**Hand-over after the visit to the mountain supply service**

They carry food, tools and spare parts to road crews and huts above the last passable road. They want a large electric multirotor drone that flies cargo on a sling. They would take 20 a year for their depots.

**Flying**
- 50 kg payload, 17 minutes of loaded hover, 15 m/s loaded cruise.
- No more than 65 kg ready to fly, without cargo.
- Allow 2.5 g for gusts and hard landings.
- If one motor stops, it must still come down under control.
- It flies in rain and road spray.

**Ground**
- Landing places are 5 m clear between obstacles, on slopes of up to 15 degrees.
- It travels in a van with a bay 1.6 m wide and 1.2 m high. Broken down, the largest piece must go in there.
- Two people put it together in half an hour with hand tools, often in the dark. Nothing that affects the direction of a motor may fit in the wrong place.
- Batteries are changed between flights without tools.
- The crew wants a way to stop all motors that does not depend on the flight control.

**Cargo**
- Their slings end in a 13 mm master link to EN 1677-4.
- The load is let go on command within a second, also when the sling has snagged and the aircraft is pulling at it. It must stay held if power to the release fails.

**Money and maker**
The works cost should stay under 30,000 euro each, batteries included. The maker is a metalworking shop that also assembles electronics. It has no laminating room, and 20 aircraft a year will not pay for steel dies, only for patterns and simple moulds.

# The design

## What has to be lifted

I expect about 75 kg of aircraft, 10 kg over the aim, and size everything for that. With cargo it weighs 125 kg × 9.81 = 1,226 N. At 2.5 g each of six rotors carries 1,226 × 2.5 / 6 = 511 N. A hard landing on two feet gives 75 × 9.81 × 2.5 / 2 = 920 N a foot.

## Layout inside a 5 m circle

| Choice | Option | Verdict |
|---|---|---|
| Rotors | Four, up to 2.0 m across | Loses: with one stopped, the other three cannot balance the aircraft |
| | Eight, up to 1.3 m | Loses: two more pods and arms on an aircraft already too heavy, and two more motor sets to pay from 30,000 euro |
| | **Six, up to 1.6 m** | Chosen; 1.4 m blades are a catalogue size |
| Arms | Free from the hub, 45 × 1.2 tube | Loses: 511 N × 1.34 m / 1,761 mm³ = 389 MPa, and the motor rises 145 mm |
| | **Same tube, braced from below** | Chosen: at most 511 × 0.48 m / 1,761 = 139 MPa |
| Breaking down | Hinge, arm folds down | Loses: 858 mm of arm and pod hang from an axis 762 mm up |
| | **Arm comes off** | Chosen |
| Tube and plate | Carbon laminate | Lighter, but this shop cannot make it |
| | **Aluminium** | Chosen; its weight adds to the missed mass target |

The motors stand at 1,500 mm radius, which leaves 100 mm between blade tips.

## A cage instead of a fuselage

Two closed hoops of 25 × 2 tube lean inward by 30 degrees. Rails join them at 195, 465 and 710 mm above ground. The hub sits on the top rails, the packs stand and the cargo hangs at the middle level, and twelve struts tie the arms to the cage. Two arms have a pair of struts to the lower corners. The other four have a long strut to the raised middle of a hoop and a short one to its leg.

In flight a long strut pulls about 511 × 1,339 / 934 / 0.68 = 1.08 kN. Its 25 × 1 tube keeps 67 mm² beside the holes for its end pins, so that is 16 MPa.

The feet are 640 × 1,200 mm apart. The hoops' welds lie midway between the lower and middle rails, away from the clamps.

## Rotor drive

| | Needed | Available |
|---|---|---|
| Hover, 200 N at 1,640 rpm | 12 N m | 15 N m rated |
| Full thrust, 480 N at 2,500 rpm | 27 N m | 35 N m peak |
| One motor stopped, its opposite idle: 1,226 / 4 = 307 N | 18 N m | above rated, so only to land |

The motors are bought as frameless direct-drive sets. In cruise the two-blade propeller rocks its pod, by my estimate with 22 N m, or up to 55 N m if the arm twists in step. The two 6004 bearings stand 28 mm apart, so this loads each with up to 55 / 0.028 = 1,960 N, beside 480 N of thrust; their static rating is about 5 kN. The stator carrier's disc is 4.5 mm thick and blends into the stator's flange with R3, because it takes this moment.

Bought carbon blades turn on 10 mm shoulder screws between friction washers. They fold by 100 degrees for the van.

## Arms that fit only stations of their own hand

The arm parts at 722 mm radius. A 40 mm pilot enters a socket and an M56 × 1.5 union nut draws it home, locked by a set screw. A 4 mm dowel lies on top on counter-clockwise arms and underneath on clockwise ones, so an arm of the wrong hand closes only upside down, where its struts cannot reach it. One keyed plug for power and signal mates inside the same joint.

## Letting go under load

The link hangs on a pivoted load arm in a 16 mm throat, 18 mm from the pivot. The arm's tip rests on a pin about 72 mm from the pivot, so the pin carries a quarter of the load. That load acts across the pin and cannot push it out, so no power is needed to hold.

A servo with a 7 mm crank draws the pin 13.8 mm. At a friction of 0.6 under the tip, and with the bushes' drag, freeing 50 kg takes 95 N × 7 mm = 0.7 N m. Bursts are limited to about twice the loaded weight, so a snagged sling sees 2 × 1,226 − 736 = 1,716 N. I take 1,760 N, which needs 2.4 N m of the servo's 3.2. The 25 × 15 mm beam above then sees 880 N × 157 mm / 731 mm³ = 189 MPa at its screw hole, under 6061's yield of 240.

## Materials and processes at 20 a year

| Pieces | Material | Process, and what it asks |
|---|---|---|
| Hoops | 6061 | Draw-bent in two lengths, one bend radius of 100 mm, butt-welded |
| Rails | 6061 | Sawn, square ends |
| Arms, struts | 7075 | Sawn, drilled in jigs |
| Tee, corner, saddle, band clamps | 6061 | Milled; most are pairs of identical halves |
| Couplings, strut ends | 7075 | Turned |
| Hub plates; walls, trays | 6061; 5052 | Laser cut; walls and trays folded |
| Pod base | A356 | Sand cast with draft, then milled; from solid it would start as a 6.5 kg block |
| Stator carrier, bell cap | 6061 | Turned, bearing seats in one chucking |
| Dome, covers, lead guides | PA12 | Powder printed, no mould |
| Load arm, latch pin | 420 stainless | Milled; turned; both hardened |
| Controller and distribution boards | FR4 | Eight layers, heavy copper |

Packs, motors, blades, bearings, plugs, servo and avionics are bought.

## Power and leads

Four 66.6 V, 18 Ah packs stand in parallel: 4.8 kWh. Hover draws 14 kW, or 210 A. Each pack has a 200 A fuse and each arm a 125 A one. Leads run inside the arms, and printed guides keep them off the couplings' pins and the pods' cross bolts. A switch on the hub or a separate stop receiver shorts one line that shuts all six motor bridges.

## Assembly and service

The hoops come first, then rails and trays, hub with inner arms, outer arms with pods, struts, avionics and packs. Propellers go on last. Motors are levelled before the strut clamps are bonded.

For the van, eight struts come off with sixteen M6 bolts, then six union nuts, once their set screws are loose, free the arms. A pack needs its strap opened and its latched plug pulled; it then lifts over the tray's lip and slides outward.

## Check against the brief

| Target | Verdict |
|---|---|
| 50 kg payload | Met on thrust: about 2,450 N, as the current limit allows, against 1,226 N |
| 17 min loaded hover | To be tested; 4.8 kWh × 82% / 14 kW = 17 min, with nothing spare, so before release the packs must gain energy for whatever mass the frame's retuning adds |
| 15 m/s cruise | To be tested, see below |
| 65 kg | Missed: about 75 kg estimated, of which the packs are 24 kg and the motor sets 9 kg. All straight tubes together weigh under 8 kg, so bought carbon ones cannot save the missing 10 kg; release waits for the buyer's answer whether 75 kg, and what the retuned frame and its larger packs add, will do |
| 2.5 g | Arm tubes met at 139 MPa, under 7075's yield of about 500; foot bends at 920 N × 0.15 m / 770 mm³ = 179 MPa, under 6061's yield of 240; the cage's other tubes, welds and bonded joints to be tested |
| One motor stopped | Thrust suffices; control is in doubt: with the opposite motor idle, the two rotors beside the stopped one turn one way and the other two the other way, so correcting yaw also tips the aircraft. A descent that gives up heading must be worked out before release, then tested |
| Rain and spray | To be tested; controllers sit under gaskets with drains, motors are open |
| 5 m clear | Met: 4.4 m |
| 15 degree slope | Met against tipping: 20 degrees even with all mass at blade height (320 / 880); grip on wet ground to be tested |
| Van bay | Met: core 1,444 mm wide, 1,002 mm high with aerial |
| Half an hour, two people | To be tested |
| Nothing that sets a motor's direction fits wrongly | Met for the arms, by the dowel and the struts; missed for the phase plugs inside the pods, which can be swapped, and propellers of either hand fit any motor, so a test of the bare motors must follow any work there. Before release, phase plugs, propellers and blades must be keyed so that none fits wrongly, as a rotor that pushes down can overturn the aircraft at take-off; how has to be worked out |
| Packs without tools | Met: hook-and-loop strap, thumb latch on the plug |
| Independent stop | Provided; to be tested |
| 13 mm link | Met: 16 mm throat |
| Release within 1 s, also snagged | To be tested; 160 degrees at 400 deg/s is 0.4 s unloaded |
| Held without power | Met at rest, as the load presses across the pin; to be tested under vibration |
| 30,000 euro | Not costed; pieces and hours must be priced before release; stock tube, repeated clamp halves, sand-cast pods and bought motor sets serve it |

The main weak spot is vibration. Loaded hover excites the frame at 27 and 55 Hz. I estimate frame modes near 23 and 51 Hz and arm twist near 58 Hz, which is too close. Before release, arms, struts and cage must be retuned until these modes stand clear of the rotors' frequencies in hover and cruise, loaded and empty; the tube sizes have to be worked out, and stiffer ones cost mass and hover time. A vibration trial of the retuned frame must come before the first flight. Even after it, 15 m/s stays the loaded limit, since a faster dash could meet the twist mode and tire the carrier's disc.

None of the changes due before release is in the model yet: it still has the arms, struts and cage before retuning, the four 18 Ah packs, and phase plugs, propellers and blades without keying.

design.py (build123d, millimetres) builds the pieces and their assembly, and ends with product, the parts list, where each made piece names the folder of its shop programs. Part 1 of 4:

FILE: design.py
"""Heavy-lift cargo hexacopter: six braced arms on a hub, over a cage of two leaning hoops."""
import math
from collections import defaultdict
from functools import cache

from build123d import *


# ---- Layout. The cage runs along y; arm 1 points along +x.
ARMS = 6
ARM_PITCH = 360 / ARMS
MOTOR_R = 1500
ARM_Z = 762
PROP_R = 700
ROTOR_ANGLES = (-3, -36, 6, 86, 18, -51)  # blades against +x; rotors 1, 3 and 5 turn counter-clockwise
SPLIT = 0.3  # each half of a tube clamp stops this short of the tube's middle
BOND = 0.1  # play of a bonded round seat, on the diameter
TUBE_BOND = 0.2  # the same where a closed seat takes tube as drawn
PILOT = 0.05  # play of a centring spigot
CLEAR = {3: 3.4, 4: 4.5, 5: 5.5, 6: 6.6}  # clearance holes

# ---- Hoops. s runs up a hoop's plane from the middle of its feet.
TUBE_D, HOOP_WALL, BEND_R = 25, 2, 100
HOOP_LEAN, LEG_SPLAY = 30, 23.5
FOOT_X, FOOT_Y = 320, 600
FOOT_OUT, FOOT_IN = 512, 240  # corners of a foot's centre line
HUMP_S = 122  # the raised middle, reached at 45 degrees
SEAM_S = 350  # butt welds between bow and arch
PAD_D, PAD_L, PAD_RIBS, PAD_GROOVE, PAD_DEPTH = 48, 70, 4, 6, 3

# ---- Rails; aluminium here
RAIL_WALL, DECK_WALL = 1.5, 2
THIN_D, THIN_WALL = 22, 1
LOW_Z, DECK_Z = 195, 465
LOW_CROSS_Y, LOW_INNER_X = 208, 262
DECK_CROSS_Y, DECK_INNER_X = 274, 175
TOP_X = 82
RED_D, RED_L, RED_LIP, RED_LIP_L = 40, 165, 2, 10
TUBE_GAP = 1  # between a branch tube's end and the tube that it meets

# ---- Tee and corner clamps
SHELL_WALL, ARMPIT_R = 2.5, 4.2
SHELL_ROUND = {TUBE_D: 8, THIN_D: 6}
FLANGE_TOP, EAR_R = 6.8, 5
TEE_HALF, TEE_REACH = 20, 36
TEE_BACK_SCREWS, TEE_PIN_AT = (-11, 11), 27  # the large tees carry packs, cargo and hub: four screws, and a pin through each tube
CORNER_BELOW, CORNER_ABOVE, CORNER_REACH = 26, 38, 46
CORNER_BACK_SCREWS = (-14, 24)

# ---- Saddles and root clamps
BLOCK_W = 10
SADDLE_L, SADDLE_H, SADDLE_BOLT = 48, 20.5, 18
ROOT_L, ROOT_H, ROOT_BOLT = 68, 27, 28.5
ROOT_RS, ROOT_HEAD_HOLE = (71, 161), 10.5
HUB_SADDLE_Y = 80
CLINCH = (6.4, 8.7, 2, 0.9)  # M5 clinch nut: shank, body, height, shank's length

# ---- Battery deck
PACK_L, PACK_W, PACK_H, PACK_ROUND, PACK_END = 190, 130, 120, 8, 2
PACK_X, PACK_Y = 222, 150
TRAY_T, TRAY_L, TRAY_PLAY, TRAY_LIP, TRAY_BEND = 1.5, 480, 0.5, 12, 2
TRAY_SADDLE_Y = 228
TRAY_SLOT, TRAY_SLOT_L, TRAY_SLOT_PITCH = 20, 60, 34
STRAP_W, STRAP_T = 25, 1.5
PACK_SOCKET_AT = (5, 40)  # on each tray, between its packs, with 33 mm or more for the fingers beside a plug

# ---- Hub; aluminium here
PLATE_T = 4
LOBE_R, LOBE_HALF, LOBE_ROUND, WAIST_R = 175, 37, 16, 147
WALL_R, WALL_T, WALL_TAB, WALL_TAB_AT, WALL_PLAY = 139, 1.5, 14, 22, 0.2
WALL_WING, WALL_BEND, WALL_LAP_PLAY = 25, 1.5, 0.4  # a wing at each end laps the outer root clamp and shuts the hub
WALL_SHORT = 0.5  # lets the root clamps close before the upper plate meets a wall
WALL_HOLE, WALL_HOLE_AT = 6.4, 15
HATCH_D, TOP_HATCH_D = 70, 64
WINDOW_D, WINDOW_R = 30, 108  # lightening holes under the dome
GROMMET_HOLE, GROMMET_BARB, GROMMET_FLANGE, GROMMET_LIP, HATCH_BORE, SERVO_LEAD = 16, 0.7, 2.5, 2, 58, 3
DOME_ROWS = ((138, 9), (135, 36), (118, 72), (88, 101), (48, 118), (0, 123))  # radius, height over the upper plate
DOME_WALL, DOME_PLAY = 2.2, 0.6
SKIRT_TOP, SKIRT_EDGE, SKIRT_DROP = 12, 5.8, 16
STEP_Y, STEP_Z, STEP_FALL = 88, 77, 20
FLAT_TOP, FLAT_FOOT = (80, 105), (133, 42)
DOME_SCREW_R = 148
AERIAL_R, AERIAL_H = 166, 240

# ---- Distribution board, plugs and avionics
PDB_D, PDB_T, STANDOFF_H, STANDOFF_R = 126, 2, 15, 57
BUS_T, BUS_MINUS, BUS_PLUS = 2, (41, 51), (16, 25)
SOCKET_L, SOCKET_W, SOCKET_H, SOCKET_WALL, SOCKET_DEPTH = 22, 22, 11, 1, 9
SOCKET_R, PLUG_L, PLUG_GRIP = 30, 12, 0.02
POLE_D, POLE_HOLE, POLE_Y, POLE_XS = 4.4, 4.6, 5.5, (16, 4)
SOCKET_FOOT, SOCKET_FOOT_H, SOCKET_SCREW_Y = (14, 42, 2.5), 18, 16
PACK_PLUG_L, CATCH_W, CATCH_H, CATCH_BITE, LEVER_T = 24, 6, 1, 0.7, 1.5
PACK_LEAD, DATA_LEAD, PACK_MINUS_R, PACK_DATA_R, LEAD_HOLE = 7.5, 3, 7, 12.5, 56
PACK_HOLE = 5.5  # takes the stripped end of a flexible 6 AWG lead
ARM_LEAD, SIGNAL_LEAD = 6.5, 4
BELLY_D, BELLY_T, BELLY_SCREW_R = 92, 2.5, 40.5
DAMPER_D, DAMPER_H, DAMPER_AT = 15, 15, 38
PILOT_PLATE, PILOT_PLATE_T = 92, 2
AUTOPILOT = (44, 94, 31)
BRIDGE_HALF, BRIDGE_FOOT, BRIDGE_H, BRIDGE_W, BRIDGE_T, BRIDGE_BEND = 56, 34, 76, 26, 1.5, 2
BRIDGE_SCREW_X = 83
GNSS_D, GNSS_H = 64, 18
RADIO, REGULATOR, AVIONICS_Y = (62, 32, 16), (40, 28, 14), 103
STOP_RECEIVER = (24, 36, 12)

# ---- Arms and their couplings, by radius from the hub's axis
ARM_D, ARM_WALL = 45, 1.2
ARM_START, INNER_END, OUTER_START = 66, 685, 732
CROSS_BOLT_AT = 46  # from the tube's end, at hub and pod
PEG_D, PEG_WALL, PEG_HOLE = 8, 1.2, 8.1  # sleeve on the hub's cross bolt
LINER_D, LINER_L, LINER_WALL = 42.4, 100, 1.2  # anti-crush sleeves
COUPLING_START, COUPLING_FACE, COUPLING_END = 620, 722, 790
COUPLING_D, COUPLING_BORE, COUPLING_PILOT, COUPLING_PILOT_L = 50, 32, 40, 24  # insides
PILOT_RELIEF, PILOT_RELIEF_L = 0.6, 12  # the pilot's nose starts askew without wedging
INSERT_FLANGE, INSERT_FLANGE_T, INSERT_GAP, INSERT_LS, INSERT_NOSE = 37, 2, 0.5, (12, 16), 8  # jack and plug
KEY_W, KEY_R = 4, 17.5  # clocks jack and plug to the dowel
GUIDE_L, GUIDE_WEB, GUIDE_NOTCH, GUIDE_PLAY = 14, 9, 24, 0.3  # lead guides
COUPLING_THREAD, COUPLING_PITCH, COUPLING_THREAD_L = 56, 1.5, 16
COUPLING_FLANGE, COUPLING_FLANGE_T = 54, 7
COUPLING_PIN_AT, COUPLING_DOWEL_R = 40, 23
UNION_D, UNION_L, UNION_LIP = 61, 27, 8
UNION_HOLES_X, SPANNER_HOLE, SPANNER_DEPTH, UNION_LOCK_L = 10.5, 4, 3.5, 5  # two holes for a pin spanner, and an M4 set screw
PIN_D, DOWEL_D, DOWEL_L, DOWEL_PROUD, DOWEL_SEAT, DOWEL_HOLE = 4, 4, 20, 14, 4.05, 4.2

# ---- Struts and their band clamps
STRUT_D, STRUT_WALL, STRUT_PIN_L = 25, 1, 28  # the pin's chamfers lie outside the tube
LONG_R, SHORT_R, VEE_RS = 1095, 598, (1020, 1060)
HUMP_CLAMP_X, LEG_CLAMP_UP = 60, 48
BAND_W, BAND_T, BAND_EAR, BAND_GAP, BAND_FILLET = 18, 3, 4.5, 0.5, 4.2
BAND_PINCH, BAND_PIN = 9.5, 15  # bolts, from the tube's skin
EYE_R, EYE_T, FORK_W, EYE_FLAT, EYE_HOLE = 9, 7.8, 8, 15, 6.1
END_CONE, END_SHOULDER, END_SPIGOT, END_BORE, END_PIN_AT = (12, 24), 30, 28, 18, 14

# ---- Pod. Origin on the rotor's axis at the arm's height, +x outward.
BASE_TOP, BASE_BOTTOM, BASE_R, BASE_FOOT_R, BASE_WALL = 27, -26, 80, 68, 3.6
NECK_X, NECK_HALF, NECK_FOOT_HALF, NECK_BLEND = -135, 32, 21, 30
TUBE_STOP, CABLE_WAY, NECK_BORE = -64, 36, 45.1
LUG_XS, LUG_HALF, LUG_BOTTOM, LUG_TAPER = (-133, -85), 11.5, -43, 4
PINCH_XS, PINCH_Z, PINCH_FACE = (-123, -97), -33.5, 9
SLIT_W, SLIT_SAW, SLIT_END = 2, 80, (-105, -60)
LID_SCREW_R, LID_BOSS_R, LID_PILOT_R, LID_THREAD = 73, 6, 68.5, 12
GASKET_T, GASKET_FITTED, GASKET_R, RIM_BORE_R, RIM_H = 1, 0.8, 78.3, 73.5, 5  # a recess in the rim sets the gasket's squeeze
CHANNEL_X, CHANNEL_Y, CHANNEL_W, CHANNEL_DEPTH = -90, 17, 8, 6
CAP_LEAD, CAP_LEAD_Y, CAP_LEAD_Z, SEAL_XS, CAP_PLUG_SLOT = 2.6, 1.6, 23, (-77, -68), 14
ESC_D, ESC_FLAT, ESC_T, ESC_Z, ESC_SCREW_R, ESC_BOSS_D = 124, -52, 2, -17.5, 48, 10
ESC_THREAD, ESC_HOLE, ESC_SOCKET_X, BRIDGE_X, BRIDGE_PITCH = 4.8, 6.3, -8, 11, 22
SINK, SINK_X, SINK_ROUND, FILLER_T = (36, 62), 10, 8, 1  # a machined plateau in the floor, under the transistors
RELIEF_D, RELIEF_DEPTH = 12, 2.5  # in the plateau, under the solder joints of the heavy poles
WEEP_D, WEEP_Y = 3, 56  # drains
LAMP_X, LAMP_HOLE, LENS_FROM, LENS_R, LENS_HALF, LENS_H = 44, 16, 24, 65, 32, 13
BOX_XS, BOX_HALF, BOX_TOP, BOX_BEVEL, BOX_WALL, BOX_FLOOR = (-147, -96), 42, 68, 9, 2, 2
BOX_LEDGE_HALF, BOX_LEDGE_TOP, BOX_SCREW = 33, 46, (-106, 25)
CAP_D, CAP_H, CAP_X, CAPS = 17, 30, -132, 4

# ---- Motor
CARRIER_RIM, CARRIER_TOP = 30, 47
CARRIER_DISC, CARRIER_FILLET = 4.5, 3  # the disc, and its blend into the stator's flange, bear the propeller's rocking moment
CARRIER_SEAT = 33  # under the heads of the lid screws
BEARING = (20, 42, 12)  # 6004-2RS C3: the wider play is needed, as both rings are pressed
BEARING_ZS = (42, 70)
BEARING_RACE, LIP_BORE, LIP_T, SPACER_BORE = 27, 37, 2, 38
CLIP_GROOVE, CLIP_SLOT, CLIP_T, CLIP_EDGE = 44.5, 1.85, 1.75, 4  # DIN 472 42 x 1.75
STATOR_BORE, STATOR_D, STATOR_ZS, STATOR_SEAT, STATOR_FLANGE = 50, 126, (60, 84), 52, 70
STATOR_SLOTS, STATOR_SCREW_R, MAGNETS, AIR_GAP = 36, 30, 42, 0.5
PHASE_R, PHASE_LEAD, PHASE_SPREAD, BULLET_D, BULLET_H = 52, 5, 3.6, 7, 14
BELL_D, BELL_RING, BELL_ZS, BELL_TOP, BELL_WEB = 138, 2.5, (50, 88), 96, 3
BELL_BOSS, BELL_BOSS_ZS, BELL_SPIGOT = 48, (86, 97), 3.5
VENT_D, VENT_R, VANES, VANE_T, VANE_H, VANE_ROUND = 14, 55, 6, 3, 4, 6.5  # the cap's fan draws air up through the coils
SHAFT_HEAD, SHAFT_HEAD_T, SHAFT_SEAT, SHAFT_BORE, SHAFT_PRESS = 26, 4, 21, 13, 0.05
BEARING_PRESS, JOURNAL_PRESS = 0.02, 0.01  # the outer rings sit in N7, between lip and circlip; the inner ones on k5
INNER_SPACER, SHAFT_SHORT = (20.1, 26), 0.5  # the shaft ends short, so that its screw clamps both inner rings against the bell cap
WASHER = (8.4, 24, 2)  # ISO 7093 M8

# ---- Propeller. The blades are bought: moulded carbon, 56 inch class, sold in balanced pairs.
PIVOT_R, PIVOT_D, PIVOT_L, PIVOT_HEAD, PIVOT_HEAD_HOLE = 45, 10, 25, 16, 17
BLADE_BUSH = 14
PROP_HUB_HALF, PROP_HUB_T, PROP_BLOCK_HALF, PROP_BLOCK_ROUND, PROP_END_R = 23, 14, 21, 3, 20
PROP_SCREW_R, PROP_CAP_T = 18, 5
FRICTION_D, FRICTION_T, FRICTION_PLAY = 36, 1, 0.3
DISC_SPRING, SPRING_PRESS = (20, 10.2, 0.8, 1.35), 0.25  # DIN 2093 B: outside, bore, sheet, free height
THRUST_WASHER, SPRING_POCKET = (10.1, 24, 1), 24.4  # AS 1024
ROOT_HALF, ROOT_T = 20, 10
BLADE_ROWS = (  # radius, leading edge, trailing edge, thickness, pitch angle, drop
    (75, ROOT_HALF, -ROOT_HALF, ROOT_T, 0, 0), (100, 24, -31, 10, 7, 1), (140, 31, -54, 9.5, 16, 4), (190, 34, -62, 8.5, 17, 5),
    (260, 34, -60, 7.5, 14.5, 4), (350, 32, -54, 6.2, 12, 3), (450, 29, -46, 5, 10, 2), (550, 26, -36, 4, 8.5, 1),
    (640, 22, -26, 3.2, 7.5, 0), (PROP_R, 18, -16, 2.6, 7, 0))
BLADE_STEP, BLADE_FADE, BLADE_CAMBER, NOSE_LAND, TAIL_LAND = 25, 65, 0.035, 1.6, 1.2

# ---- Cargo release. Heights from the beam's underside.
BEAM_W, BEAM_H, BEAM_L = 25, 15, 410
JAW_XS, JAW_W, JAW_H, JAW_LUG_Z, JAW_WINDOW = (-86, 28), 25, 50, -42, (-36, -14, 18)
JAW_SCREW_XS, JAW_SIDE_SCREWS = (-72, 18), ((-78, -21), (-67, -30))
THROAT_W, THROAT_TOP, THROAT_FLARE = 16, -8, 30  # takes a 13 mm master link, EN 1677-4, or any thinner ring of 40 mm bore and more
HOOK_X, HOOK_Z, HOOK_L, HOOK_T, HOOK_H, HOOK_HEEL, HOOK_PIN = 18, -32, 75, 10, 12, 1.5, 6  # the load arm
HOOK_PLAY, HOOK_LIFT, HOOK_SLOT_ROUND = 0.2, 1, 4.5
LATCH_D, LATCH_HEAD, LATCH_FLAT_HALF, LATCH_COLLAR, LATCH_BITE = 8, 20, 6, 4, 5
BUSH_D, BUSH_L = 10, 12
CRANK_R, CRANK_SWING, HORN_D, HORN_T = 7, 160, 20, 4.2
LINK_L, LINK_W, LINK_T, LINK_PIN, LINK_SHOULDER, LINK_THREAD = 40, 10, 5, 4, 6, 4
SERVO = (40.4, 20, 26.7, 10)  # case length, width, depth under and height over the ears' seat
SERVO_AXIS, SERVO_EARS, SERVO_EAR_T, SERVO_HOLES, SERVO_SPLINE = 10.1, 54.5, 2.5, (49.5, 10), 5.9
SERVO_PLATE_T, SERVO_PLATE_ZS = 4, (-57, -14)


# ---- Worked out from the sizes above
def sin(a):
    return math.sin(math.radians(a))


def cos(a):
    return math.cos(math.radians(a))


def tan(a):
    return math.tan(math.radians(a))


def polar(r, a):
    return r * cos(a), r * sin(a)


def ring_of(r, count, start=0):
    return [polar(r, start + 360 * k / count) for k in range(count)]


X, Y, Z = Vector(1, 0, 0), Vector(0, 1, 0), Vector(0, 0, 1)
SIDES = (1, -1)
UP = (Align.CENTER, Align.CENTER, Align.MIN)
DOWN = (Align.CENTER, Align.CENTER, Align.MAX)
FOOT_Z = PAD_D / 2
HUB_UNDER, HUB_TOP = ARM_Z - ROOT_H - PLATE_T, ARM_Z + ROOT_H + PLATE_T
TOP_Z = HUB_UNDER - SADDLE_H
TRAY_Z = DECK_Z + SADDLE_H
BEAM_Z = DECK_Z - SADDLE_H - BEAM_H
PDB_Z = HUB_UNDER + PLATE_T + STANDOFF_H
OUTER_END = MOTOR_R + TUBE_STOP
POD_BOLT_X = TUBE_STOP - CROSS_BOLT_AT
BASE_FLOOR = BASE_BOTTOM + BASE_WALL
GASKET_Z = BASE_TOP - GASKET_FITTED
BEARING_TOP = BEARING_ZS[1] + BEARING[2]
PROP_Z = BELL_BOSS_ZS[1]
PROP_GAP = ROOT_T + 2 * FRICTION_T + FRICTION_PLAY
PROP_DECK, PROP_CAP_Z = PROP_Z + PROP_HUB_T, PROP_Z + PROP_HUB_T + PROP_GAP
BLADE_Z = PROP_CAP_Z - FRICTION_T - ROOT_T / 2
PIVOT_SINK = PIVOT_L - PROP_CAP_T - PROP_GAP  # the shoulder's length in the hub
SPRING_DEPTH = DISC_SPRING[3] - SPRING_PRESS + THRUST_WASHER[2] - FRICTION_PLAY
SINK_Z = ESC_Z - FILLER_T


def hoop_s(z):
    return (z - FOOT_Z) / cos(HOOP_LEAN)


def leg_x(s):
    return FOOT_OUT - s * tan(LEG_SPLAY)


def hoop_plane(end):
    """The plane of the hoop at the -y end (-1) or the +y end (1)."""
    up = Vector(0, -end * sin(HOOP_LEAN), cos(HOOP_LEAN))
    return Plane((0, end * FOOT_Y, FOOT_Z), X, X.cross(up))


def leg_point(z, side=1, end=1):
    return hoop_plane(end).from_local_coords((side * leg_x(hoop_s(z)), hoop_s(z), 0))


def leg_way(side=1, end=1):
    return (leg_point(DECK_Z, side, end) - leg_point(LOW_Z, side, end)).normalized()


def arm_way(k):
    return Vector(*polar(1, k * ARM_PITCH), 0)


TOP_S = hoop_s(TOP_Z)
CORNER_ANGLE = leg_way().get_angle(-Y)
CORNER_SETBACK = round(TUBE_D / 2 / tan(CORNER_ANGLE / 2) + TUBE_GAP)
BOW_PATH = [(side * x, s) for side in (-1, 1) for x, s in
            [(leg_x(SEAM_S), SEAM_S), (FOOT_OUT, 0), (FOOT_IN, 0), (FOOT_IN - HUMP_S, HUMP_S)][::-side]]
ARCH_PATH = [(side * leg_x(s), s) for side in (-1, 1) for s in (SEAM_S, TOP_S)[::-side]]
RAILS = {  # diameter, wall, length
    "Low rail": (TUBE_D, RAIL_WALL, math.floor(2 * (leg_point(LOW_Z).Y - CORNER_SETBACK))),
    "Deck rail": (TUBE_D, RAIL_WALL, math.floor(2 * (leg_point(DECK_Z).Y - CORNER_SETBACK))),
    "Top rail": (TUBE_D, RAIL_WALL, math.floor(2 * (leg_point(TOP_Z).Y - TUBE_GAP) - TUBE_D)),
    "Low cross tube": (THIN_D, THIN_WALL, math.floor(2 * (leg_point(LOW_Z).X - TUBE_GAP) - TUBE_D)),
    "Low inner rail": (THIN_D, THIN_WALL, 2 * (LOW_CROSS_Y - TUBE_GAP) - THIN_D),
    "Deck cross tube": (TUBE_D, RAIL_WALL, math.floor(2 * (leg_point(DECK_Z).X - TUBE_GAP) - TUBE_D)),
    "Battery rail": (TUBE_D, DECK_WALL, 2 * (DECK_CROSS_Y - TUBE_GAP) - TUBE_D),
}
TEES = {"Large tee half": (TUBE_D, TUBE_D), "Reducing tee half": (TUBE_D, THIN_D), "Small tee half": (THIN_D, THIN_D)}
RAIL_PINS = {  # to each side of the tube's middle
    "Deck rail": [DECK_CROSS_Y], "Top rail": [leg_point(TOP_Z).Y - TEE_PIN_AT],
    "Deck cross tube": [DECK_INNER_X, leg_point(DECK_Z).X - TEE_PIN_AT], "Battery rail": [DECK_CROSS_Y - TEE_PIN_AT],
}
RAIL_HOLES = {name: [(side * x, PIN_D, 90) for x in RAIL_PINS.get(name, ()) for side in SIDES] for name in RAILS}
TEE_PINS = [(0, 0), (0, TEE_PIN_AT)]


def strut_line(k, r, foot, along):
    """A strut from a cage tube (a point on its axis, its way) to arm k at radius r. Each band clamp is turned
    about its tube until its fork looks at the other one. For each end: clamp's middle, tube's way, fork's way, pin."""
    tubes = ((foot, along, TUBE_D), (arm_way(k) * r + Z * ARM_Z, arm_way(k), ARM_D))
    pins = [tube[0] for tube in tubes]
    for _ in range(20):
        forks = [way.cross(pin - at).cross(way).normalized() for (at, way, _), pin in zip(tubes, pins[::-1])]
        pins = [at + fork * (d / 2 + BAND_PIN) for (at, _, d), fork in zip(tubes, forks)]
    return [(at, way, fork, pin) for (at, way, _), fork, pin in zip(tubes, forks, pins)]


def all_struts():
    lines = []
    for side, end, k in ((1, 1, 1), (-1, 1, 2), (-1, -1, 4), (1, -1, 5)):
        hand, leg = "right" if side == end else "left", leg_way(side, end)
        hump = hoop_plane(end).from_local_coords((side * HUMP_CLAMP_X, HUMP_S, 0))
        lines += [(f"Long strut {hand}", strut_line(k, LONG_R, hump, X)),
                  (f"Short strut {hand}", strut_line(k, SHORT_R, leg_point(DECK_Z, side, end) + leg * LEG_CLAMP_UP, leg)),
                  (f"Vee strut {hand}", strut_line(0 if side > 0 else 3, VEE_RS[side == end], leg_point(LOW_Z, side, end) + leg * LEG_CLAMP_UP, leg))]
    return sorted(lines, key=lambda named: round(named[1][1][0].length))  # fitted from the hub outward


def strut_size(line):
    """The tube's length, and the twist between its two pin holes."""
    (_, way0, fork0, pin0), (_, way1, fork1, pin1) = line
    axis, first, second = (pin1 - pin0).normalized(), way0.cross(fork0), way1.cross(fork1)
    twist = math.degrees(math.atan2(first.cross(second).dot(axis), first.dot(second)))
    return round((pin1 - pin0).length - 2 * END_SHOULDER, 2), round((twist + 90) % 180 - 90, 2)


STRUTS = all_struts()
STRUT_SIZES = {name: strut_size(line) for name, line in STRUTS}
# A blade folds until its shank meets the corner of the hub's middle block.
FOLD_CORNER = Vector(PROP_BLOCK_HALF - PROP_BLOCK_ROUND - PIVOT_R, PROP_HUB_HALF - PROP_BLOCK_ROUND)
FOLD = round(FOLD_CORNER.get_angle(X) - math.degrees(math.asin((ROOT_HALF + PROP_BLOCK_ROUND) / FOLD_CORNER.length)), 1)
LATCH_Z, LATCH_FLAT = HOOK_Z - (HOOK_H + LATCH_D) / 2, LINK_SHOULDER / 2  # the link runs in the pin's middle plane
LATCH_X = JAW_XS[0] - 0.5 - LATCH_COLLAR - LATCH_FLAT_HALF  # the link's pin in the latch pin's head, shut
HOOK_ROOF, HOOK_SLOT_END = HOOK_Z + HOOK_H / 2 + HOOK_LIFT, HOOK_X - HOOK_L - HOOK_SLOT_ROUND
# The load arm's tip rises to the slot's roof, and it falls until its heel meets that roof.
HOOK_RANGE = [-round(math.degrees(HOOK_LIFT / HOOK_L), 1),
              round(45 + math.degrees(math.asin((HOOK_ROOF - HOOK_Z - HOOK_HEEL) / (HOOK_H / 2 - HOOK_HEEL) / math.sqrt(2))), 1)]
LATCH_TRAVEL = 2 * CRANK_R * sin(CRANK_SWING / 2)
CRANK_AT = (LATCH_X - LINK_L - LATCH_TRAVEL / 2, LATCH_Z + CRANK_R * cos(CRANK_SWING / 2))


# ================================================================ Shapes that several pieces share
def turned(points, axis=Axis.Z):
    """A solid of revolution from (radius, place along the axis) corners; about Z or X."""
    with BuildPart() as part:
        with BuildSketch(Plane.XZ) as profile:
            Polygon(*(points if axis == Axis.Z else [(x, r) for r, x in points]), align=None)
        revolve(profile.sketch, axis)
    return part.part


def tube(d, wall, start, end, holes=()):
    """A tube along X. holes: (x, diameter, turn from Y), through both walls."""
    with BuildPart() as part:
        with BuildSketch(Plane.YZ.offset(start)) as ring:
            Circle(d / 2)
            Circle(d / 2 - wall, mode=Mode.SUBTRACT)
        extrude(ring.sketch, end - start)
        for x, hole, turn in holes:
            with Locations(Location((x, 0, 0), (turn + 90, 0, 0))):
                Cylinder(hole / 2, 2 * d, mode=Mode.SUBTRACT)
    return part.part


def ring(bore, outside, thickness):
    with BuildPart() as part:
        Cylinder(outside / 2, thickness, align=UP)
        Cylinder(bore / 2, thickness, align=UP, mode=Mode.SUBTRACT)
    return part.part


def case(size, corner):
    """The housing of a bought electronic unit."""
    with BuildPart() as part:
        Box(*size, align=UP)
        fillet(part.edges().filter_by(Axis.Z), corner)
        chamfer(part.edges().group_by(Axis.Z)[-1], 1)
    return part.part


def nearest(items, *points):
    return [min(items, key=lambda item: (item.center() - Vector(p)).length) for p in points]


# ================================================================ Cage
def bent_tube(path):
    with BuildPart() as part:
        with BuildLine() as line:
            FilletPolyline(*path, radius=BEND_R)
        with BuildSketch(Plane(path[0], z_dir=Vector(path[1]) - Vector(path[0]))) as section:
            Circle(TUBE_D / 2)
            Circle(TUBE_D / 2 - HOOP_WALL, mode=Mode.SUBTRACT)
        sweep(section.sketch, line.wire())
    return part.part


def make_foot_bow():
    return bent_tube(BOW_PATH)


def make_arch():
    """The pin holes of the top rails' tees stand upright when the hoop leans."""
    with BuildPart() as part:
        add(bent_tube(ARCH_PATH))
        with Locations(*at([(side * TOP_X, TOP_S) for side in SIDES], 0, Rot(HOOP_LEAN - 90, 0, 0))):
            Cylinder(PIN_D / 2, 2 * TUBE_D, mode=Mode.SUBTRACT)
    return part.part


def make_foot_pad():
    """One half of a ribbed foot; two are bonded round the bow."""
    r, rib = PAD_D / 2, (PAD_L - (PAD_RIBS - 1) * PAD_GROOVE) / PAD_RIBS
    crest = [(r - PAD_DEPTH, -PAD_L / 2)]
    for k in range(PAD_RIBS):
        x = -PAD_L / 2 + k * (rib + PAD_GROOVE)
        crest += [(r - PAD_DEPTH, x)][:k] + [(r, x + 2), (r, x + rib - 2), (r - PAD_DEPTH, x + rib)]
    with BuildPart() as part:
        add(turned([(TUBE_D / 2, -PAD_L / 2), *crest, (TUBE_D / 2, PAD_L / 2)], Axis.X))
        split(bisect_by=Plane.XY)
    return part.part


def make_rail(name):
    d, wall, length = RAILS[name]
    return tube(d, wall, -length / 2, length / 2, RAIL_HOLES[name])


def make_red_sleeve():
    """A foam grip with a rounded lip at each end."""
    r, end = RED_D / 2, RED_L / 2
    half = [(r, end - RED_LIP_L - 2 * RED_LIP), (r + RED_LIP, end - RED_LIP_L), (r + RED_LIP, end), (THIN_D / 2, end)]
    with BuildPart() as part:
        add(turned([(a, -x) for a, x in half[::-1]] + half, Axis.X))
        fillet(part.edges().filter_by(GeomType.CIRCLE).group_by(SortBy.RADIUS)[-1], 2 * RED_LIP)
    return part.part


def armpits(d, branch_d, angle):
    """The middles of the two hollows between the through tube (along X) and the branch; a screw stands in each."""
    y, w = d / 2 + SHELL_WALL + ARMPIT_R, branch_d / 2 + SHELL_WALL + ARMPIT_R
    return [((y * cos(angle) + side * w) / sin(angle), y) for side in SIDES]


def shell_outline(d, branch_d, angle, below, above, reach):
    """The plan of a clamp's two tube shells."""
    half = d / 2 + SHELL_WALL
    with BuildSketch() as plan:
        with Locations(((above - below) / 2, 0)):
            Rectangle(above + below, 2 * half)
        with Locations(Rot(0, 0, angle)):
            Rectangle(reach, branch_d + 2 * SHELL_WALL, align=(Align.MIN, Align.CENTER))
        fillet(nearest([v for v in plan.vertices() if abs(v.Y - half) < 0.01 and -below + 0.01 < v.X < above - 0.01], *armpits(d, branch_d, angle)), ARMPIT_R)
    return plan.sketch


def flange_outline(d, branch_d, angle, below, above, reach, back):
    """The shells' plan with the ears for the screws."""
    half = d / 2 + SHELL_WALL
    with BuildSketch() as plan:
        add(shell_outline(d, branch_d, angle, below, above, reach))
        with Locations(*armpits(d, branch_d, angle)):
            Circle(EAR_R)
        if back:
            with Locations((sum(back) / 2, -half - ARMPIT_R)):
                SlotCenterToCenter(back[1] - back[0], 2 * EAR_R)
        for amount in (ARMPIT_R, -ARMPIT_R):  # rounds the inside corners
            offset(amount=amount)
    return plan.sketch


def clamp_screws(d, branch_d, angle, back):
    return armpits(d, branch_d, angle) + [(x, -d / 2 - SHELL_WALL - ARMPIT_R) for x in back]


def clamp_shell(d, branch_d, angle, below, above, reach, back, tapped, pins=()):
    """Half a clamp for a tube along X and a branch at an angle to it; it lies over z = 0."""
    top, far = d / 2 + SHELL_WALL, 80
    with BuildPart() as shell:
        extrude(shell_outline(d, branch_d, angle, far, far, far), top)
        rim = shell.edges().group_by(Axis.Z)[-1]
        fillet([e for e in rim if e.center().length < top + far - 20], SHELL_ROUND[d])
        extrude(shell_outline(d, branch_d, angle, below, above, reach), top, mode=Mode.INTERSECT)
    with BuildPart() as part:
        extrude(flange_outline(d, branch_d, angle, below, above, reach, back), FLANGE_TOP)
        add(shell.part)
        Cylinder(d / 2, 2 * far, rotation=(0, 90, 0), mode=Mode.SUBTRACT)
        with BuildSketch(Plane((0, 0, 0), Z, Vector(*polar(1, angle), 0))) as seat:
            Circle(branch_d / 2)
        extrude(seat.sketch, far, mode=Mode.SUBTRACT)
        for k, place in enumerate(clamp_screws(d, branch_d, angle, back)):
            with Locations(place):
                Cylinder((4 if k in tapped else CLEAR[4]) / 2, FLANGE_TOP, align=UP, mode=Mode.SUBTRACT)
        for place in pins:
            with Locations(place):
                Cylinder(PIN_D / 2, top, align=UP, mode=Mode.SUBTRACT)
        split(bisect_by=Plane.XY.offset(SPLIT))
    return part.part


def tee_sizes(name):
    return *TEES[name], 90, TEE_HALF, TEE_HALF, TEE_REACH, TEE_BACK_SCREWS if name == "Large tee half" else ()


CORNER = (TUBE_D, TUBE_D, CORNER_ANGLE, CORNER_BELOW, CORNER_ABOVE, CORNER_REACH, CORNER_BACK_SCREWS)


def make_tee_half(name):
    """The ears at -x are tapped and those at +x are clear, so that two alike make a tee."""
    return clamp_shell(*tee_sizes(name), tapped=(1, 2), pins=TEE_PINS if name == "Large tee half" else ())


def make_corner_cap():
    return clamp_shell(*CORNER, tapped=())


def make_corner_seat():
    with BuildPart() as part:
        add(mirror(clamp_shell(*CORNER, tapped=range(4)), Plane.XY, mode=Mode.PRIVATE))
    return part.part


def block_half(d, length, height, bolt, hole):
    """Half a block clamp for a tube along X; it lies over z = 0."""
    with BuildPart() as part:
        with BuildSketch(Plane.YZ) as face:
            with Locations((0, (height + SPLIT) / 2)):
                RectangleRounded(length, height - SPLIT, 1)
            Circle(d / 2, mode=Mode.SUBTRACT)
        extrude(face.sketch, BLOCK_W / 2, both=True)
        with Locations((0, bolt, height), (0, -bolt, height)):
            Hole(hole / 2)
    return part.part


def make_saddle_half():
    return block_half(TUBE_D, SADDLE_L, SADDLE_H, SADDLE_BOLT, CLEAR[5])


def make_root_clamp_cap():
    return block_half(ARM_D, ROOT_L, ROOT_H, ROOT_BOLT, CLEAR[5])


def make_root_clamp_seat():
    """Tapped M5 right through: for the cap's screws above, and the lower plate's below."""
    return block_half(ARM_D, ROOT_L, ROOT_H, ROOT_BOLT, 5)


# ================================================================ Battery deck
TRAY_SADDLES = [(x, side * TRAY_SADDLE_Y) for x in (DECK_INNER_X, leg_point(DECK_Z).X) for side in SIDES] + [(DECK_INNER_X, 0)]
TRAY_HALF = PACK_L / 2 + TRAY_PLAY
TRAY_SOCKETS = [(PACK_SOCKET_AT[0], side * PACK_SOCKET_AT[1]) for side in SIDES]
FOOT_SCREWS = [(SOCKET_L / 2, side * SOCKET_SCREW_Y) for side in SIDES]


def tray_holes():
    """In the tray's floor, about its middle."""
    with BuildSketch() as holes:
        with Locations(*[(x - PACK_X + side * SADDLE_BOLT, y) for x, y in TRAY_SADDLES for side in SIDES]):
            Circle(CLEAR[5] / 2)
        with Locations((0, PACK_Y), (0, -PACK_Y)):
            with GridLocations(0, PACK_W + STRAP_T, 1, 2):
                SlotCenterToCenter(STRAP_W, STRAP_T + 0.6)
            with GridLocations(TRAY_SLOT_L + 24, TRAY_SLOT_PITCH, 2, 3):
                SlotOverall(TRAY_SLOT_L, TRAY_SLOT)
        with Locations(*[(-TRAY_SLOT_L / 2 - 12, side * (TRAY_SLOT_PITCH + 7)) for side in SIDES]):
            RectangleRounded(TRAY_SLOT_L, 2 * TRAY_SLOT + 8, TRAY_SLOT / 2)
        with Locations(*TRAY_SOCKETS):
            with Locations(*FOOT_SCREWS):
                Circle(CLEAR[4] / 2)
    return holes.sketch


def make_battery_tray():
    """The two lips stop the packs' ends."""
    with BuildPart() as part:
        with BuildSketch(Plane.XZ) as section:
            RectangleRounded(2 * (TRAY_HALF + TRAY_T), 4 * TRAY_LIP, TRAY_BEND + TRAY_T, align=(Align.CENTER, Align.MIN))
            with Locations((0, TRAY_T)):
                RectangleRounded(2 * TRAY_HALF, 4 * TRAY_LIP, TRAY_BEND, align=(Align.CENTER, Align.MIN), mode=Mode.SUBTRACT)
            Rectangle(4 * TRAY_HALF, 2 * TRAY_LIP, mode=Mode.INTERSECT)
        extrude(section.sketch, TRAY_L / 2, both=True)
        extrude(tray_holes(), TRAY_T, mode=Mode.SUBTRACT)
    return part.part


def pack_end_outline():
    with BuildSketch(Plane.YZ) as end:
        with Locations((0, PACK_H / 2)):
            RectangleRounded(PACK_W - 10, PACK_H - 10, PACK_ROUND - 3)
    return end.sketch


def make_battery():
    """Pouch cells in shrink wrap, which is open at both ends."""
    with BuildPart() as part:
        Box(PACK_L, PACK_W, PACK_H, align=UP)
        fillet(part.edges().filter_by(Axis.X), PACK_ROUND)
        fillet(part.edges().group_by(Axis.X)[0] + part.edges().group_by(Axis.X)[-1], 3)
        for side in SIDES:
            extrude(Pos(side * PACK_L / 2, 0, 0) * pack_end_outline(), PACK_END + 0.5, both=True, mode=Mode.SUBTRACT)
    return part.part


def make_battery_end():
    with BuildPart() as part:
        extrude(pack_end_outline(), PACK_END)
    return part.part


def make_battery_strap():
    """It goes round a pack and under the tray."""
    with BuildPart() as part:
        with BuildSketch(Plane.YZ) as loop:
            with Locations((0, (PACK_H - TRAY_T) / 2)):
                Rectangle(PACK_W + 2 * STRAP_T, PACK_H + TRAY_T + 2 * STRAP_T)
                Rectangle(PACK_W, PACK_H + TRAY_T, mode=Mode.SUBTRACT)
            fillet([v for v in loop.vertices() if abs(v.Y - PACK_H) < 0.01], PACK_ROUND)
            fillet(loop.vertices().group_by(Axis.Y)[-1].filter_by(lambda v: abs(v.X) > PACK_W / 2), PACK_ROUND + STRAP_T)
        extrude(loop.sketch, STRAP_W / 2, both=True)
    return part.part


# ================================================================ Hub
BETWEEN = [ARM_PITCH * (k + 0.5) for k in range(ARMS)]  # the ways between the arms


def at_each_arm(*points):
    return [tuple(Vector(p).rotate(Axis.Z, k * ARM_PITCH))[:2] for k in range(ARMS) for p in points]


INNER_ROOT_SCREWS, OUTER_ROOT_SCREWS = (at_each_arm((r, ROOT_BOLT), (r, -ROOT_BOLT)) for r in ROOT_RS)
ROOT_CROSS_BOLTS = at_each_arm((ARM_START + CROSS_BOLT_AT, 0))
HUB_SADDLES = [(side * TOP_X, end * HUB_SADDLE_Y) for side in SIDES for end in SIDES]
HUB_BOLTS = [(x + side * SADDLE_BOLT, y) for x, y in HUB_SADDLES for side in SIDES]
STANDOFFS = ring_of(STANDOFF_R, ARMS, ARM_PITCH / 2)
BELLY_SCREWS = ring_of(BELLY_SCREW_R, 3)
DAMPERS = [(a * DAMPER_AT, b * DAMPER_AT) for a in SIDES for b in SIDES]
# The soldered ends of each pack's plus, minus and data lead
PACK_PLUS, PACK_MINUS, PACK_DATA = ring_of(sum(BUS_PLUS) / 2, 4, 45), ring_of(PACK_MINUS_R, 4, 45), ring_of(PACK_DATA_R, 4)


def hub_outline(grow=0):
    """A lobe over each arm, and a hollow between two."""
    with BuildSketch() as plan:
        with BuildLine():
            for k in range(ARMS):
                start, end, following = (Vector(LOBE_R, side * LOBE_HALF).rotate(Axis.Z, n * ARM_PITCH) for side, n in ((-1, k), (1, k), (-1, k + 1)))
                Line(start, end)
                ThreePointArc(end, polar(WAIST_R, BETWEEN[k]), following)
        make_face()
        fillet(plan.vertices(), LOBE_ROUND)
        if grow:
            offset(amount=grow)
    return plan.sketch


def hub_plate(hatch, holes):
    with BuildPart() as part:
        with BuildSketch() as plan:
            add(hub_outline())
            Circle(hatch / 2, mode=Mode.SUBTRACT)
            with Locations(*OUTER_ROOT_SCREWS, *ROOT_CROSS_BOLTS):
                Circle(CLEAR[5] / 2, mode=Mode.SUBTRACT)
            with PolarLocations(WALL_R, ARMS, ARM_PITCH / 2):
                with Locations((0, WALL_TAB_AT), (0, -WALL_TAB_AT)):
                    SlotCenterToCenter(WALL_TAB, WALL_T + 1.5, rotation=90, mode=Mode.SUBTRACT)
            for d, places in holes:
                with Locations(*places):
                    Circle(d / 2, mode=Mode.SUBTRACT)
        extrude(plan.sketch, PLATE_T)
    return part.part


LOWER_TAPPED = STANDOFFS + BELLY_SCREWS  # M3
UPPER_TAPPED = ring_of(DOME_SCREW_R, ARMS) + [(side * BRIDGE_SCREW_X, 0) for side in SIDES]  # M4


def make_lower_plate():
    return hub_plate(HATCH_D, [(GROMMET_HOLE, [(0, WINDOW_R)]), (CLEAR[5], INNER_ROOT_SCREWS), (CLINCH[0], HUB_BOLTS), (3, LOWER_TAPPED)])


def make_upper_plate():
    """It clears the heads of the inner clamps' screws, so the arms stay clamped when it is lifted."""
    windows = [polar(WINDOW_R, BETWEEN[k]) for k in (2, 3, 5)]
    return hub_plate(TOP_HATCH_D, [(WINDOW_D, windows), (ROOT_HEAD_HOLE, INNER_ROOT_SCREWS), (CLEAR[4], DAMPERS), (4, UPPER_TAPPED)])


WING_ANGLE = 90 - ARM_PITCH / 2  # the wings run along the arms
WALL_HALF = ((WALL_R - WALL_T / 2) * sin(ARM_PITCH / 2) - ROOT_L / 2 - WALL_LAP_PLAY) / cos(ARM_PITCH / 2)


def wall_outline(length, hole):
    with BuildSketch() as plan:
        with Locations((0, -WALL_SHORT / 2)):
            Rectangle(length, 2 * ROOT_H - WALL_SHORT)
        with Locations((WALL_TAB_AT, 0), (-WALL_TAB_AT, 0)):
            Rectangle(WALL_TAB + 2 - 2 * WALL_PLAY, 2 * (ROOT_H + PLATE_T) - 1)
        if hole:
            with Locations((WALL_HOLE_AT, 0)):
                Circle(WALL_HOLE / 2, mode=Mode.SUBTRACT)
    return plan.sketch


def make_hub_wall(hole=False):
    """Its tabs stand in the slots of both plates."""
    tip = Vector(WALL_HALF, 0) + Vector(*polar(WALL_WING, WING_ANGLE))
    half = [Vector(WALL_HALF, 0), tip, tip + Vector(*polar(WALL_T, WING_ANGLE + 90)), Vector(WALL_HALF - WALL_T * tan(WING_ANGLE / 2), WALL_T)]
    with BuildPart() as part:
        with BuildSketch(Plane.XZ) as section:
            Polygon(*[(p.X, p.Y) for p in half], *[(-p.X, p.Y) for p in half[::-1]], align=None)
            for corner, radius in ((half[0], WALL_BEND + WALL_T), (half[3], WALL_BEND)):
                fillet(nearest(section.vertices(), *[(side * corner.X, corner.Y) for side in SIDES]), radius)
        extrude(section.sketch, 2 * ROOT_H, both=True)
        extrude(wall_outline(4 * WALL_HALF, hole), 2 * WALL_WING, both=True, mode=Mode.INTERSECT)
    return part.part


def dome_body(inset):
    """The dome and its skirt as a solid, or, a wall's thickness smaller, the room inside."""
    with BuildPart() as crown:
        with BuildSketch(Plane.XZ) as profile:
            with BuildLine():
                rows = [(r * (1 - inset / DOME_ROWS[0][0]), z - inset * (z > DOME_ROWS[1][1]) * z / DOME_ROWS[-1][1]) for r, z in DOME_ROWS]
                Spline(*rows, tangents=((-0.05, 1), (-1, 0)))
                Polyline(rows[-1], (0, 0), (rows[0][0], 0), rows[0])
            make_face()
        revolve(profile.sketch, Axis.Z)
        for side in SIDES:
            y, z, run = STEP_Y - inset, STEP_Z - inset, 60
            with BuildSketch(Plane.YZ) as step:
                Polygon(*[(side * a, b) for a, b in ((y, z), (y + run, z - run * tan(STEP_FALL)), (y + run, z + run), (y - 12, z + run))][::side], align=None)
                fillet(nearest(step.vertices(), (side * y, z)), 4 + inset)
            extrude(step.sketch, LOBE_R, both=True, mode=Mode.SUBTRACT)
            outward = Vector(side * (FLAT_TOP[1] - FLAT_FOOT[1]), 0, FLAT_FOOT[0] - FLAT_TOP[0]).normalized()
            split(bisect_by=Plane(Vector(side * FLAT_TOP[0], 0, FLAT_TOP[1]) - outward * inset, z_dir=outward), keep=Keep.BOTTOM)
    with BuildPart() as part:
        low = -SKIRT_DROP - inset
        extrude(Pos(0, 0, low) * hub_outline(DOME_PLAY + DOME_WALL - inset), 40)
        rim = LOBE_R + 12
        add(turned([(0, low), (rim, low), (rim, SKIRT_EDGE - 2.5 - inset), (ROOT_RS[1] + 8, SKIRT_EDGE - inset + 0.4), (DOME_ROWS[0][0] - 6, SKIRT_TOP + 1 - inset), (0, SKIRT_TOP + 1 - inset)]), mode=Mode.INTERSECT)
        add(crown.part)
    return part.part


def make_dome():
    """Printed in one with its skirt, which is notched over the arms. z = 0 lies on the upper plate."""
    with BuildPart() as part:
        add(dome_body(0))
        add(dome_body(DOME_WALL), mode=Mode.SUBTRACT)
        with PolarLocations(DOME_SCREW_R, ARMS):
            Cylinder(6.5, SKIRT_TOP - 3.4, align=UP)
            with Locations((0, 0, SKIRT_EDGE)):
                Cylinder(4.3, 20, align=UP, mode=Mode.SUBTRACT)
                Cylinder(CLEAR[4] / 2, 20, mode=Mode.SUBTRACT)
        with PolarLocations(LOBE_R, ARMS):
            with Locations((0, 0, ARM_Z - HUB_TOP)):
                Cylinder(ARM_D / 2 + 1, 20, rotation=(0, 90, 0), mode=Mode.SUBTRACT)
    return part.part


def make_belly_cover():
    """It closes the hatch under the distribution board, and takes the grommet that grips the packs' leads."""
    with BuildPart() as part:
        Cylinder(BELLY_D / 2, BELLY_T, align=DOWN)
        chamfer(part.edges().group_by(Axis.Z)[0], 1)
        Cylinder(HATCH_D / 2 - 0.4, 2, align=UP)
        Cylinder(HATCH_D / 2 - 2.4, 2, align=UP, mode=Mode.SUBTRACT)
        with BuildSketch() as window:
            Circle(LEAD_HOLE / 2)
            with Locations(*BELLY_SCREWS):
                Circle(CLEAR[3] / 2)
        extrude(window.sketch, -BELLY_T, mode=Mode.SUBTRACT)
    return part.part


# ================================================================ Boards, plugs and avionics
POLES = list(zip(POLE_XS, (-POLE_Y, POLE_Y)))  # minus and plus of a socket, from its back; in every plug, plus lies on the keyed side, +y
PDB_POLES = [[tuple(Vector(SOCKET_R + x, y).rotate(Axis.Z, k * ARM_PITCH))[:2] for x, y in POLES] for k in range(ARMS)]
ESC_POLES = [(ESC_SOCKET_X - x, -y) for x, y in POLES]
ESC_SCREWS = ring_of(ESC_SCREW_R, 4, 45)
ESC_PHASES = [(BRIDGE_X, k * BRIDGE_PITCH) for k in (-1, 0, 1)]
RELIEFS = ESC_PHASES + ESC_POLES[1:]
ESC_CAP_LEADS = [(-11.5, 56), (-6.5, 56)]  # minus and plus of the bank's XT30 socket
PDB_LEADS = {"autopilot": (24, 0), "pulses": (-24, 0),
             **{name: polar(sum(BUS_MINUS) / 2, BETWEEN[k]) for name, k in (("stop receiver", 0), ("servo", 1), ("switch", 2), ("regulator 2", 3), ("regulator 1", 5))}}


def board(d, thickness, holes, flat=None):
    with BuildPart() as part:
        Cylinder(d / 2, thickness, align=UP)
        if flat:
            split(bisect_by=Plane.YZ.offset(flat))
        for hole, places in holes:
            with Locations(*places):
                Cylinder(hole / 2, thickness, align=UP, mode=Mode.SUBTRACT)
    return part.part


def make_distribution_board():
    return board(PDB_D, PDB_T, [(3.2, STANDOFFS), (POLE_HOLE, [p for pair in PDB_POLES for p in pair]), (PACK_HOLE, PACK_PLUS + PACK_MINUS)])


def make_speed_controller():
    return board(ESC_D, ESC_T, [(3.2, ESC_SCREWS), (POLE_HOLE, ESC_POLES + ESC_PHASES)], ESC_FLAT)


def make_minus_bar():
    return ring(2 * BUS_MINUS[0], 2 * BUS_MINUS[1], BUS_T)


def make_plus_bar():
    """The packs' plus leads are soldered through it."""
    return board(2 * BUS_PLUS[1], BUS_T, [(2 * BUS_PLUS[0], [(0, 0)]), (PACK_HOLE, PACK_PLUS)])


def plug_outline(inset):
    """Two corners are cut off, as a key."""
    with BuildSketch(Plane.YZ) as face:
        Rectangle(SOCKET_W - 2 * inset, SOCKET_H - 2 * inset)
        chamfer(face.vertices().group_by(Axis.X)[-1], 2.5 - inset / 2)
    return face.sketch


def socket_shell():
    """Its mouth looks along +x."""
    with BuildPart() as part:
        extrude(plug_outline(0), SOCKET_L)
        extrude(Pos(SOCKET_L, 0, 0) * plug_outline(SOCKET_WALL), -SOCKET_DEPTH, mode=Mode.SUBTRACT)
    return part.part


def make_socket():
    """It lies on a board."""
    with BuildPart() as part:
        add(socket_shell())
        with Locations(*[(x, y, -SOCKET_H / 2) for x, y in POLES]):
            Cylinder(POLE_D / 2, PDB_T, align=DOWN)
    return part.part

def make_pack_socket():
    """It stands on a foot, and has a ramp on top for the plug's latch."""
    top = SOCKET_H / 2
    with BuildPart() as part:
        add(socket_shell())
        with Locations((SOCKET_L / 2, 0, -SOCKET_FOOT_H)):
            Box(*SOCKET_FOOT, align=UP)
            Box(SOCKET_FOOT[0], SOCKET_W - 6, SOCKET_FOOT_H - top, align=UP)
        with Locations(*[(x, y, -SOCKET_FOOT_H) for x, y in FOOT_SCREWS]):
            Cylinder(CLEAR[4] / 2, SOCKET_FOOT[2], align=UP, mode=Mode.SUBTRACT)
        with BuildSketch(Plane.XZ) as ramp:
            Polygon((SOCKET_L - 5, top), (SOCKET_L - 1, top), (SOCKET_L - 4, top + CATCH_H), (SOCKET_L - 5, top + CATCH_H), align=None)
        extrude(ramp.sketch, CATCH_W / 2, both=True)
    return part.part


def make_plug(length=PLUG_L):
    with BuildPart() as part:
        extrude(plug_outline(SOCKET_WALL - PLUG_GRIP), -SOCKET_DEPTH)
        chamfer(part.edges().group_by(Axis.X)[0], 0.5)
        extrude(plug_outline(0.3), length)
    return part.part


def make_pack_plug():
    """A thumb on the lever's tail lifts its hook off the socket's ramp."""
    hook, under = SOCKET_H / 2 + CATCH_H - CATCH_BITE, SOCKET_H / 2 + CATCH_H + 0.2
    with BuildPart() as part:
        add(make_plug(PACK_PLUG_L))
        with BuildSketch(Plane.XZ) as lever:
            Polygon((-9, under), (-6.5, hook), (-5.1, hook), (-5.1, under), (10, under), (10, 0), (12, 0), (12, under), (PACK_PLUG_L, under + 1),
                    (PACK_PLUG_L, under + 1 + LEVER_T), (12, under + LEVER_T), (-9, under + LEVER_T), align=None)
        extrude(lever.sketch, CATCH_W / 2, both=True)
    return part.part


def make_coupling_plug(male):
    """A round insert with floating contacts that mate as the coupling closes. Its flange seats it, its rib clocks it; its face lies at x = 0."""
    way = 1 if male else -1
    with BuildPart() as part:
        with BuildSketch(Plane.YZ) as body:
            Circle((COUPLING_BORE - BOND) / 2)
            Rectangle(KEY_R - 0.3, KEY_W - BOND, align=(Align.MIN, Align.CENTER))
        extrude(body.sketch, way * INSERT_LS[male])
        with BuildSketch(Plane.YZ) as flange:
            Circle(INSERT_FLANGE / 2)
        extrude(flange.sketch, way * INSERT_FLANGE_T)
        extrude(plug_outline(0 if male else -0.3), -INSERT_NOSE, mode=Mode.ADD if male else Mode.SUBTRACT)
        if male:
            chamfer(part.edges().group_by(Axis.X)[0], 1)
    return part.part


def make_standoff():
    with BuildPart() as part:
        with BuildSketch() as hexagon:
            RegularPolygon(5.5 / 2, 6, major_radius=False)
        extrude(hexagon.sketch, STANDOFF_H)
        Cylinder(1.5, 6, align=DOWN)
        with Locations((0, 0, STANDOFF_H)):
            Cylinder(1.5, 8, align=DOWN, mode=Mode.SUBTRACT)
    return part.part


def make_damper():
    r = DAMPER_D / 2
    return turned([(2, 0), (r, 0), (r, 1.5), (r - 1.5, DAMPER_H / 2), (r, DAMPER_H - 1.5), (r, DAMPER_H), (2, DAMPER_H), (2, DAMPER_H - 5), (0, DAMPER_H - 5), (0, 5), (2, 5)])


def make_autopilot_plate():
    with BuildPart() as part:
        with BuildSketch() as plan:
            RectangleRounded(PILOT_PLATE, PILOT_PLATE, 8)
            with Locations(*DAMPERS):
                Circle(CLEAR[4] / 2, mode=Mode.SUBTRACT)
            with Locations(*[(side * (AUTOPILOT[0] / 2 + 11), 0) for side in SIDES]):
                SlotOverall(50, 13, rotation=90, mode=Mode.SUBTRACT)  # ways for the leads
        extrude(plan.sketch, PILOT_PLATE_T)
    return part.part


def make_flight_controller():
    """A carrier with its sockets, and the sensor block on top."""
    w, length, h = AUTOPILOT
    with BuildPart() as part:
        add(case((w, length, h / 2), 4))
        add(case((w - 6, w - 6, h), 3))
        with Locations(*[(0, side * 34, h / 2) for side in SIDES]):
            with GridLocations(13, 9, 3, 2):
                Box(10, 4, 6, mode=Mode.SUBTRACT)
    return part.part


def make_receiver_bridge():
    with BuildPart() as part:
        with BuildSketch(Plane.XZ) as section:
            outer, foot = BRIDGE_HALF + BRIDGE_T, BRIDGE_HALF + BRIDGE_FOOT
            half = [(BRIDGE_HALF, BRIDGE_H - BRIDGE_T), (BRIDGE_HALF, 0), (foot, 0), (foot, BRIDGE_T), (outer, BRIDGE_T), (outer, BRIDGE_H)]
            Polygon(*half, *[(-x, z) for x, z in half[::-1]], align=None)
            for corners, radius in ((half[0::4], BRIDGE_BEND), (half[1::4], BRIDGE_BEND + BRIDGE_T)):
                fillet(nearest(section.vertices(), *[(side * x, z) for x, z in corners for side in SIDES]), radius)
        extrude(section.sketch, BRIDGE_W / 2, both=True)
        with Locations(*[(side * BRIDGE_SCREW_X, 0, BRIDGE_T) for side in SIDES]):
            Hole(CLEAR[4] / 2, BRIDGE_T)
    return part.part


def make_satellite_receiver():
    with BuildPart() as part:
        Cylinder(GNSS_D / 2, GNSS_H, align=UP)
        fillet(part.edges().group_by(Axis.Z)[-1], 8)
    return part.part


def make_radio():
    return case(RADIO, 3)


def make_stop_receiver():
    return case(STOP_RECEIVER, 2)


def make_regulator():
    with BuildPart() as part:
        add(case(REGULATOR, 2))
        with Locations((0, 0, REGULATOR[2])):
            with GridLocations(0, 4.5, 1, 5):
                Box(REGULATOR[0], 2, 6, mode=Mode.SUBTRACT)
    return part.part


def make_aerial():
    """A whip on an angled bulkhead socket (SMA, 1/4-36); the wall's outside lies at z = 0, and the whip rises along y."""
    out = AERIAL_R - WALL_R - WALL_T / 2
    with BuildPart() as part:
        Cylinder(6.35 / 2, 8, align=DOWN)
        Cylinder(5, out + 5, align=UP)
        with Locations(Location((0, 0, out), (-90, 0, 0))):
            add(turned([(0, 0), (4.5, 0), (4.5, 50), (2, 75), (1.5, AERIAL_H), (0, AERIAL_H)]))
    return part.part


def make_panel_nut():
    with BuildPart() as part:
        with BuildSketch() as hexagon:
            RegularPolygon(4, 6, major_radius=False)
            Circle(6.35 / 2, mode=Mode.SUBTRACT)
        extrude(hexagon.sketch, 2)
    return part.part


def make_arming_switch():
    """Its 1/4-40 bush passes the wall from inside; the wall's inside lies at z = 0."""
    with BuildPart() as part:
        Box(13, 8, 14, align=DOWN)
        Cylinder(6.35 / 2, 8, align=UP)
        with Locations(Location((0, 0, 7), (0, 8, 0))):
            Cone(1.1, 1.4, 11, align=UP)
    return part.part


# ================================================================ Arms and struts
INNER_ARM_HOLES = [(ARM_START + CROSS_BOLT_AT, PEG_HOLE, 90), (INNER_END - COUPLING_PIN_AT, PIN_D, 0)]
OUTER_ARM_HOLES = [(OUTER_END - CROSS_BOLT_AT, CLEAR[5], 90), (OUTER_START + COUPLING_PIN_AT, PIN_D, 0)]


def make_inner_arm():
    return tube(ARM_D, ARM_WALL, ARM_START, INNER_END, INNER_ARM_HOLES)


def make_outer_arm():
    return tube(ARM_D, ARM_WALL, OUTER_START, OUTER_END, OUTER_ARM_HOLES)


def make_arm_liner():
    return tube(LINER_D, LINER_WALL, 0, LINER_L, [(CROSS_BOLT_AT, PEG_HOLE, 90)])


def make_arm_peg():
    """It stands through the arm from plate to plate: it keys the arm, and the cross bolt clamps through it."""
    return tube(PEG_D, PEG_WALL, -ROOT_H, ROOT_H)


def make_lead_guide(tube_bore, pin):
    """It stands in the tube round a cross pin or bolt along y, and keeps the leads off it in its two notches."""
    with BuildPart() as part:
        with BuildSketch(Plane.YZ) as face:
            Circle((tube_bore - GUIDE_PLAY) / 2)
            with GridLocations(0, tube_bore + GUIDE_WEB, 1, 2):
                RectangleRounded(GUIDE_NOTCH, tube_bore, 4, mode=Mode.SUBTRACT)
        extrude(face.sketch, GUIDE_L / 2, both=True)
        fillet([e for e in part.edges().filter_by(Axis.Y) if abs(abs(e.center().Z) - GUIDE_WEB / 2) < 0.01], 1.5)
        Cylinder(pin / 2 + GUIDE_PLAY, tube_bore, rotation=(90, 0, 0), mode=Mode.SUBTRACT)
    return part.part


# Turned outlines as (radius, place along the axis), from left to right. The couplings' x = 0 is the joint's face.
SEAT_R = (ARM_D + TUBE_BOND) / 2
SOCKET_BACK, SOCKET_STOP = COUPLING_START - COUPLING_FACE, INNER_END - COUPLING_FACE
SPIGOT_BACK, SPIGOT_STOP = COUPLING_END - COUPLING_FACE, OUTER_START - COUPLING_FACE
PLUG_FACE = -COUPLING_PILOT_L - INSERT_FLANGE_T
JACK_FACE = PLUG_FACE - INSERT_GAP
JACK_SEAT = JACK_FACE - INSERT_FLANGE_T
SOCKET_OUT = [(COUPLING_D / 2 - 1, SOCKET_BACK), (COUPLING_D / 2, SOCKET_BACK + 1), (COUPLING_D / 2, -COUPLING_THREAD_L - 4),
              (COUPLING_THREAD / 2, -COUPLING_THREAD_L), (COUPLING_THREAD / 2, -1), (COUPLING_THREAD / 2 - 1, 0)]
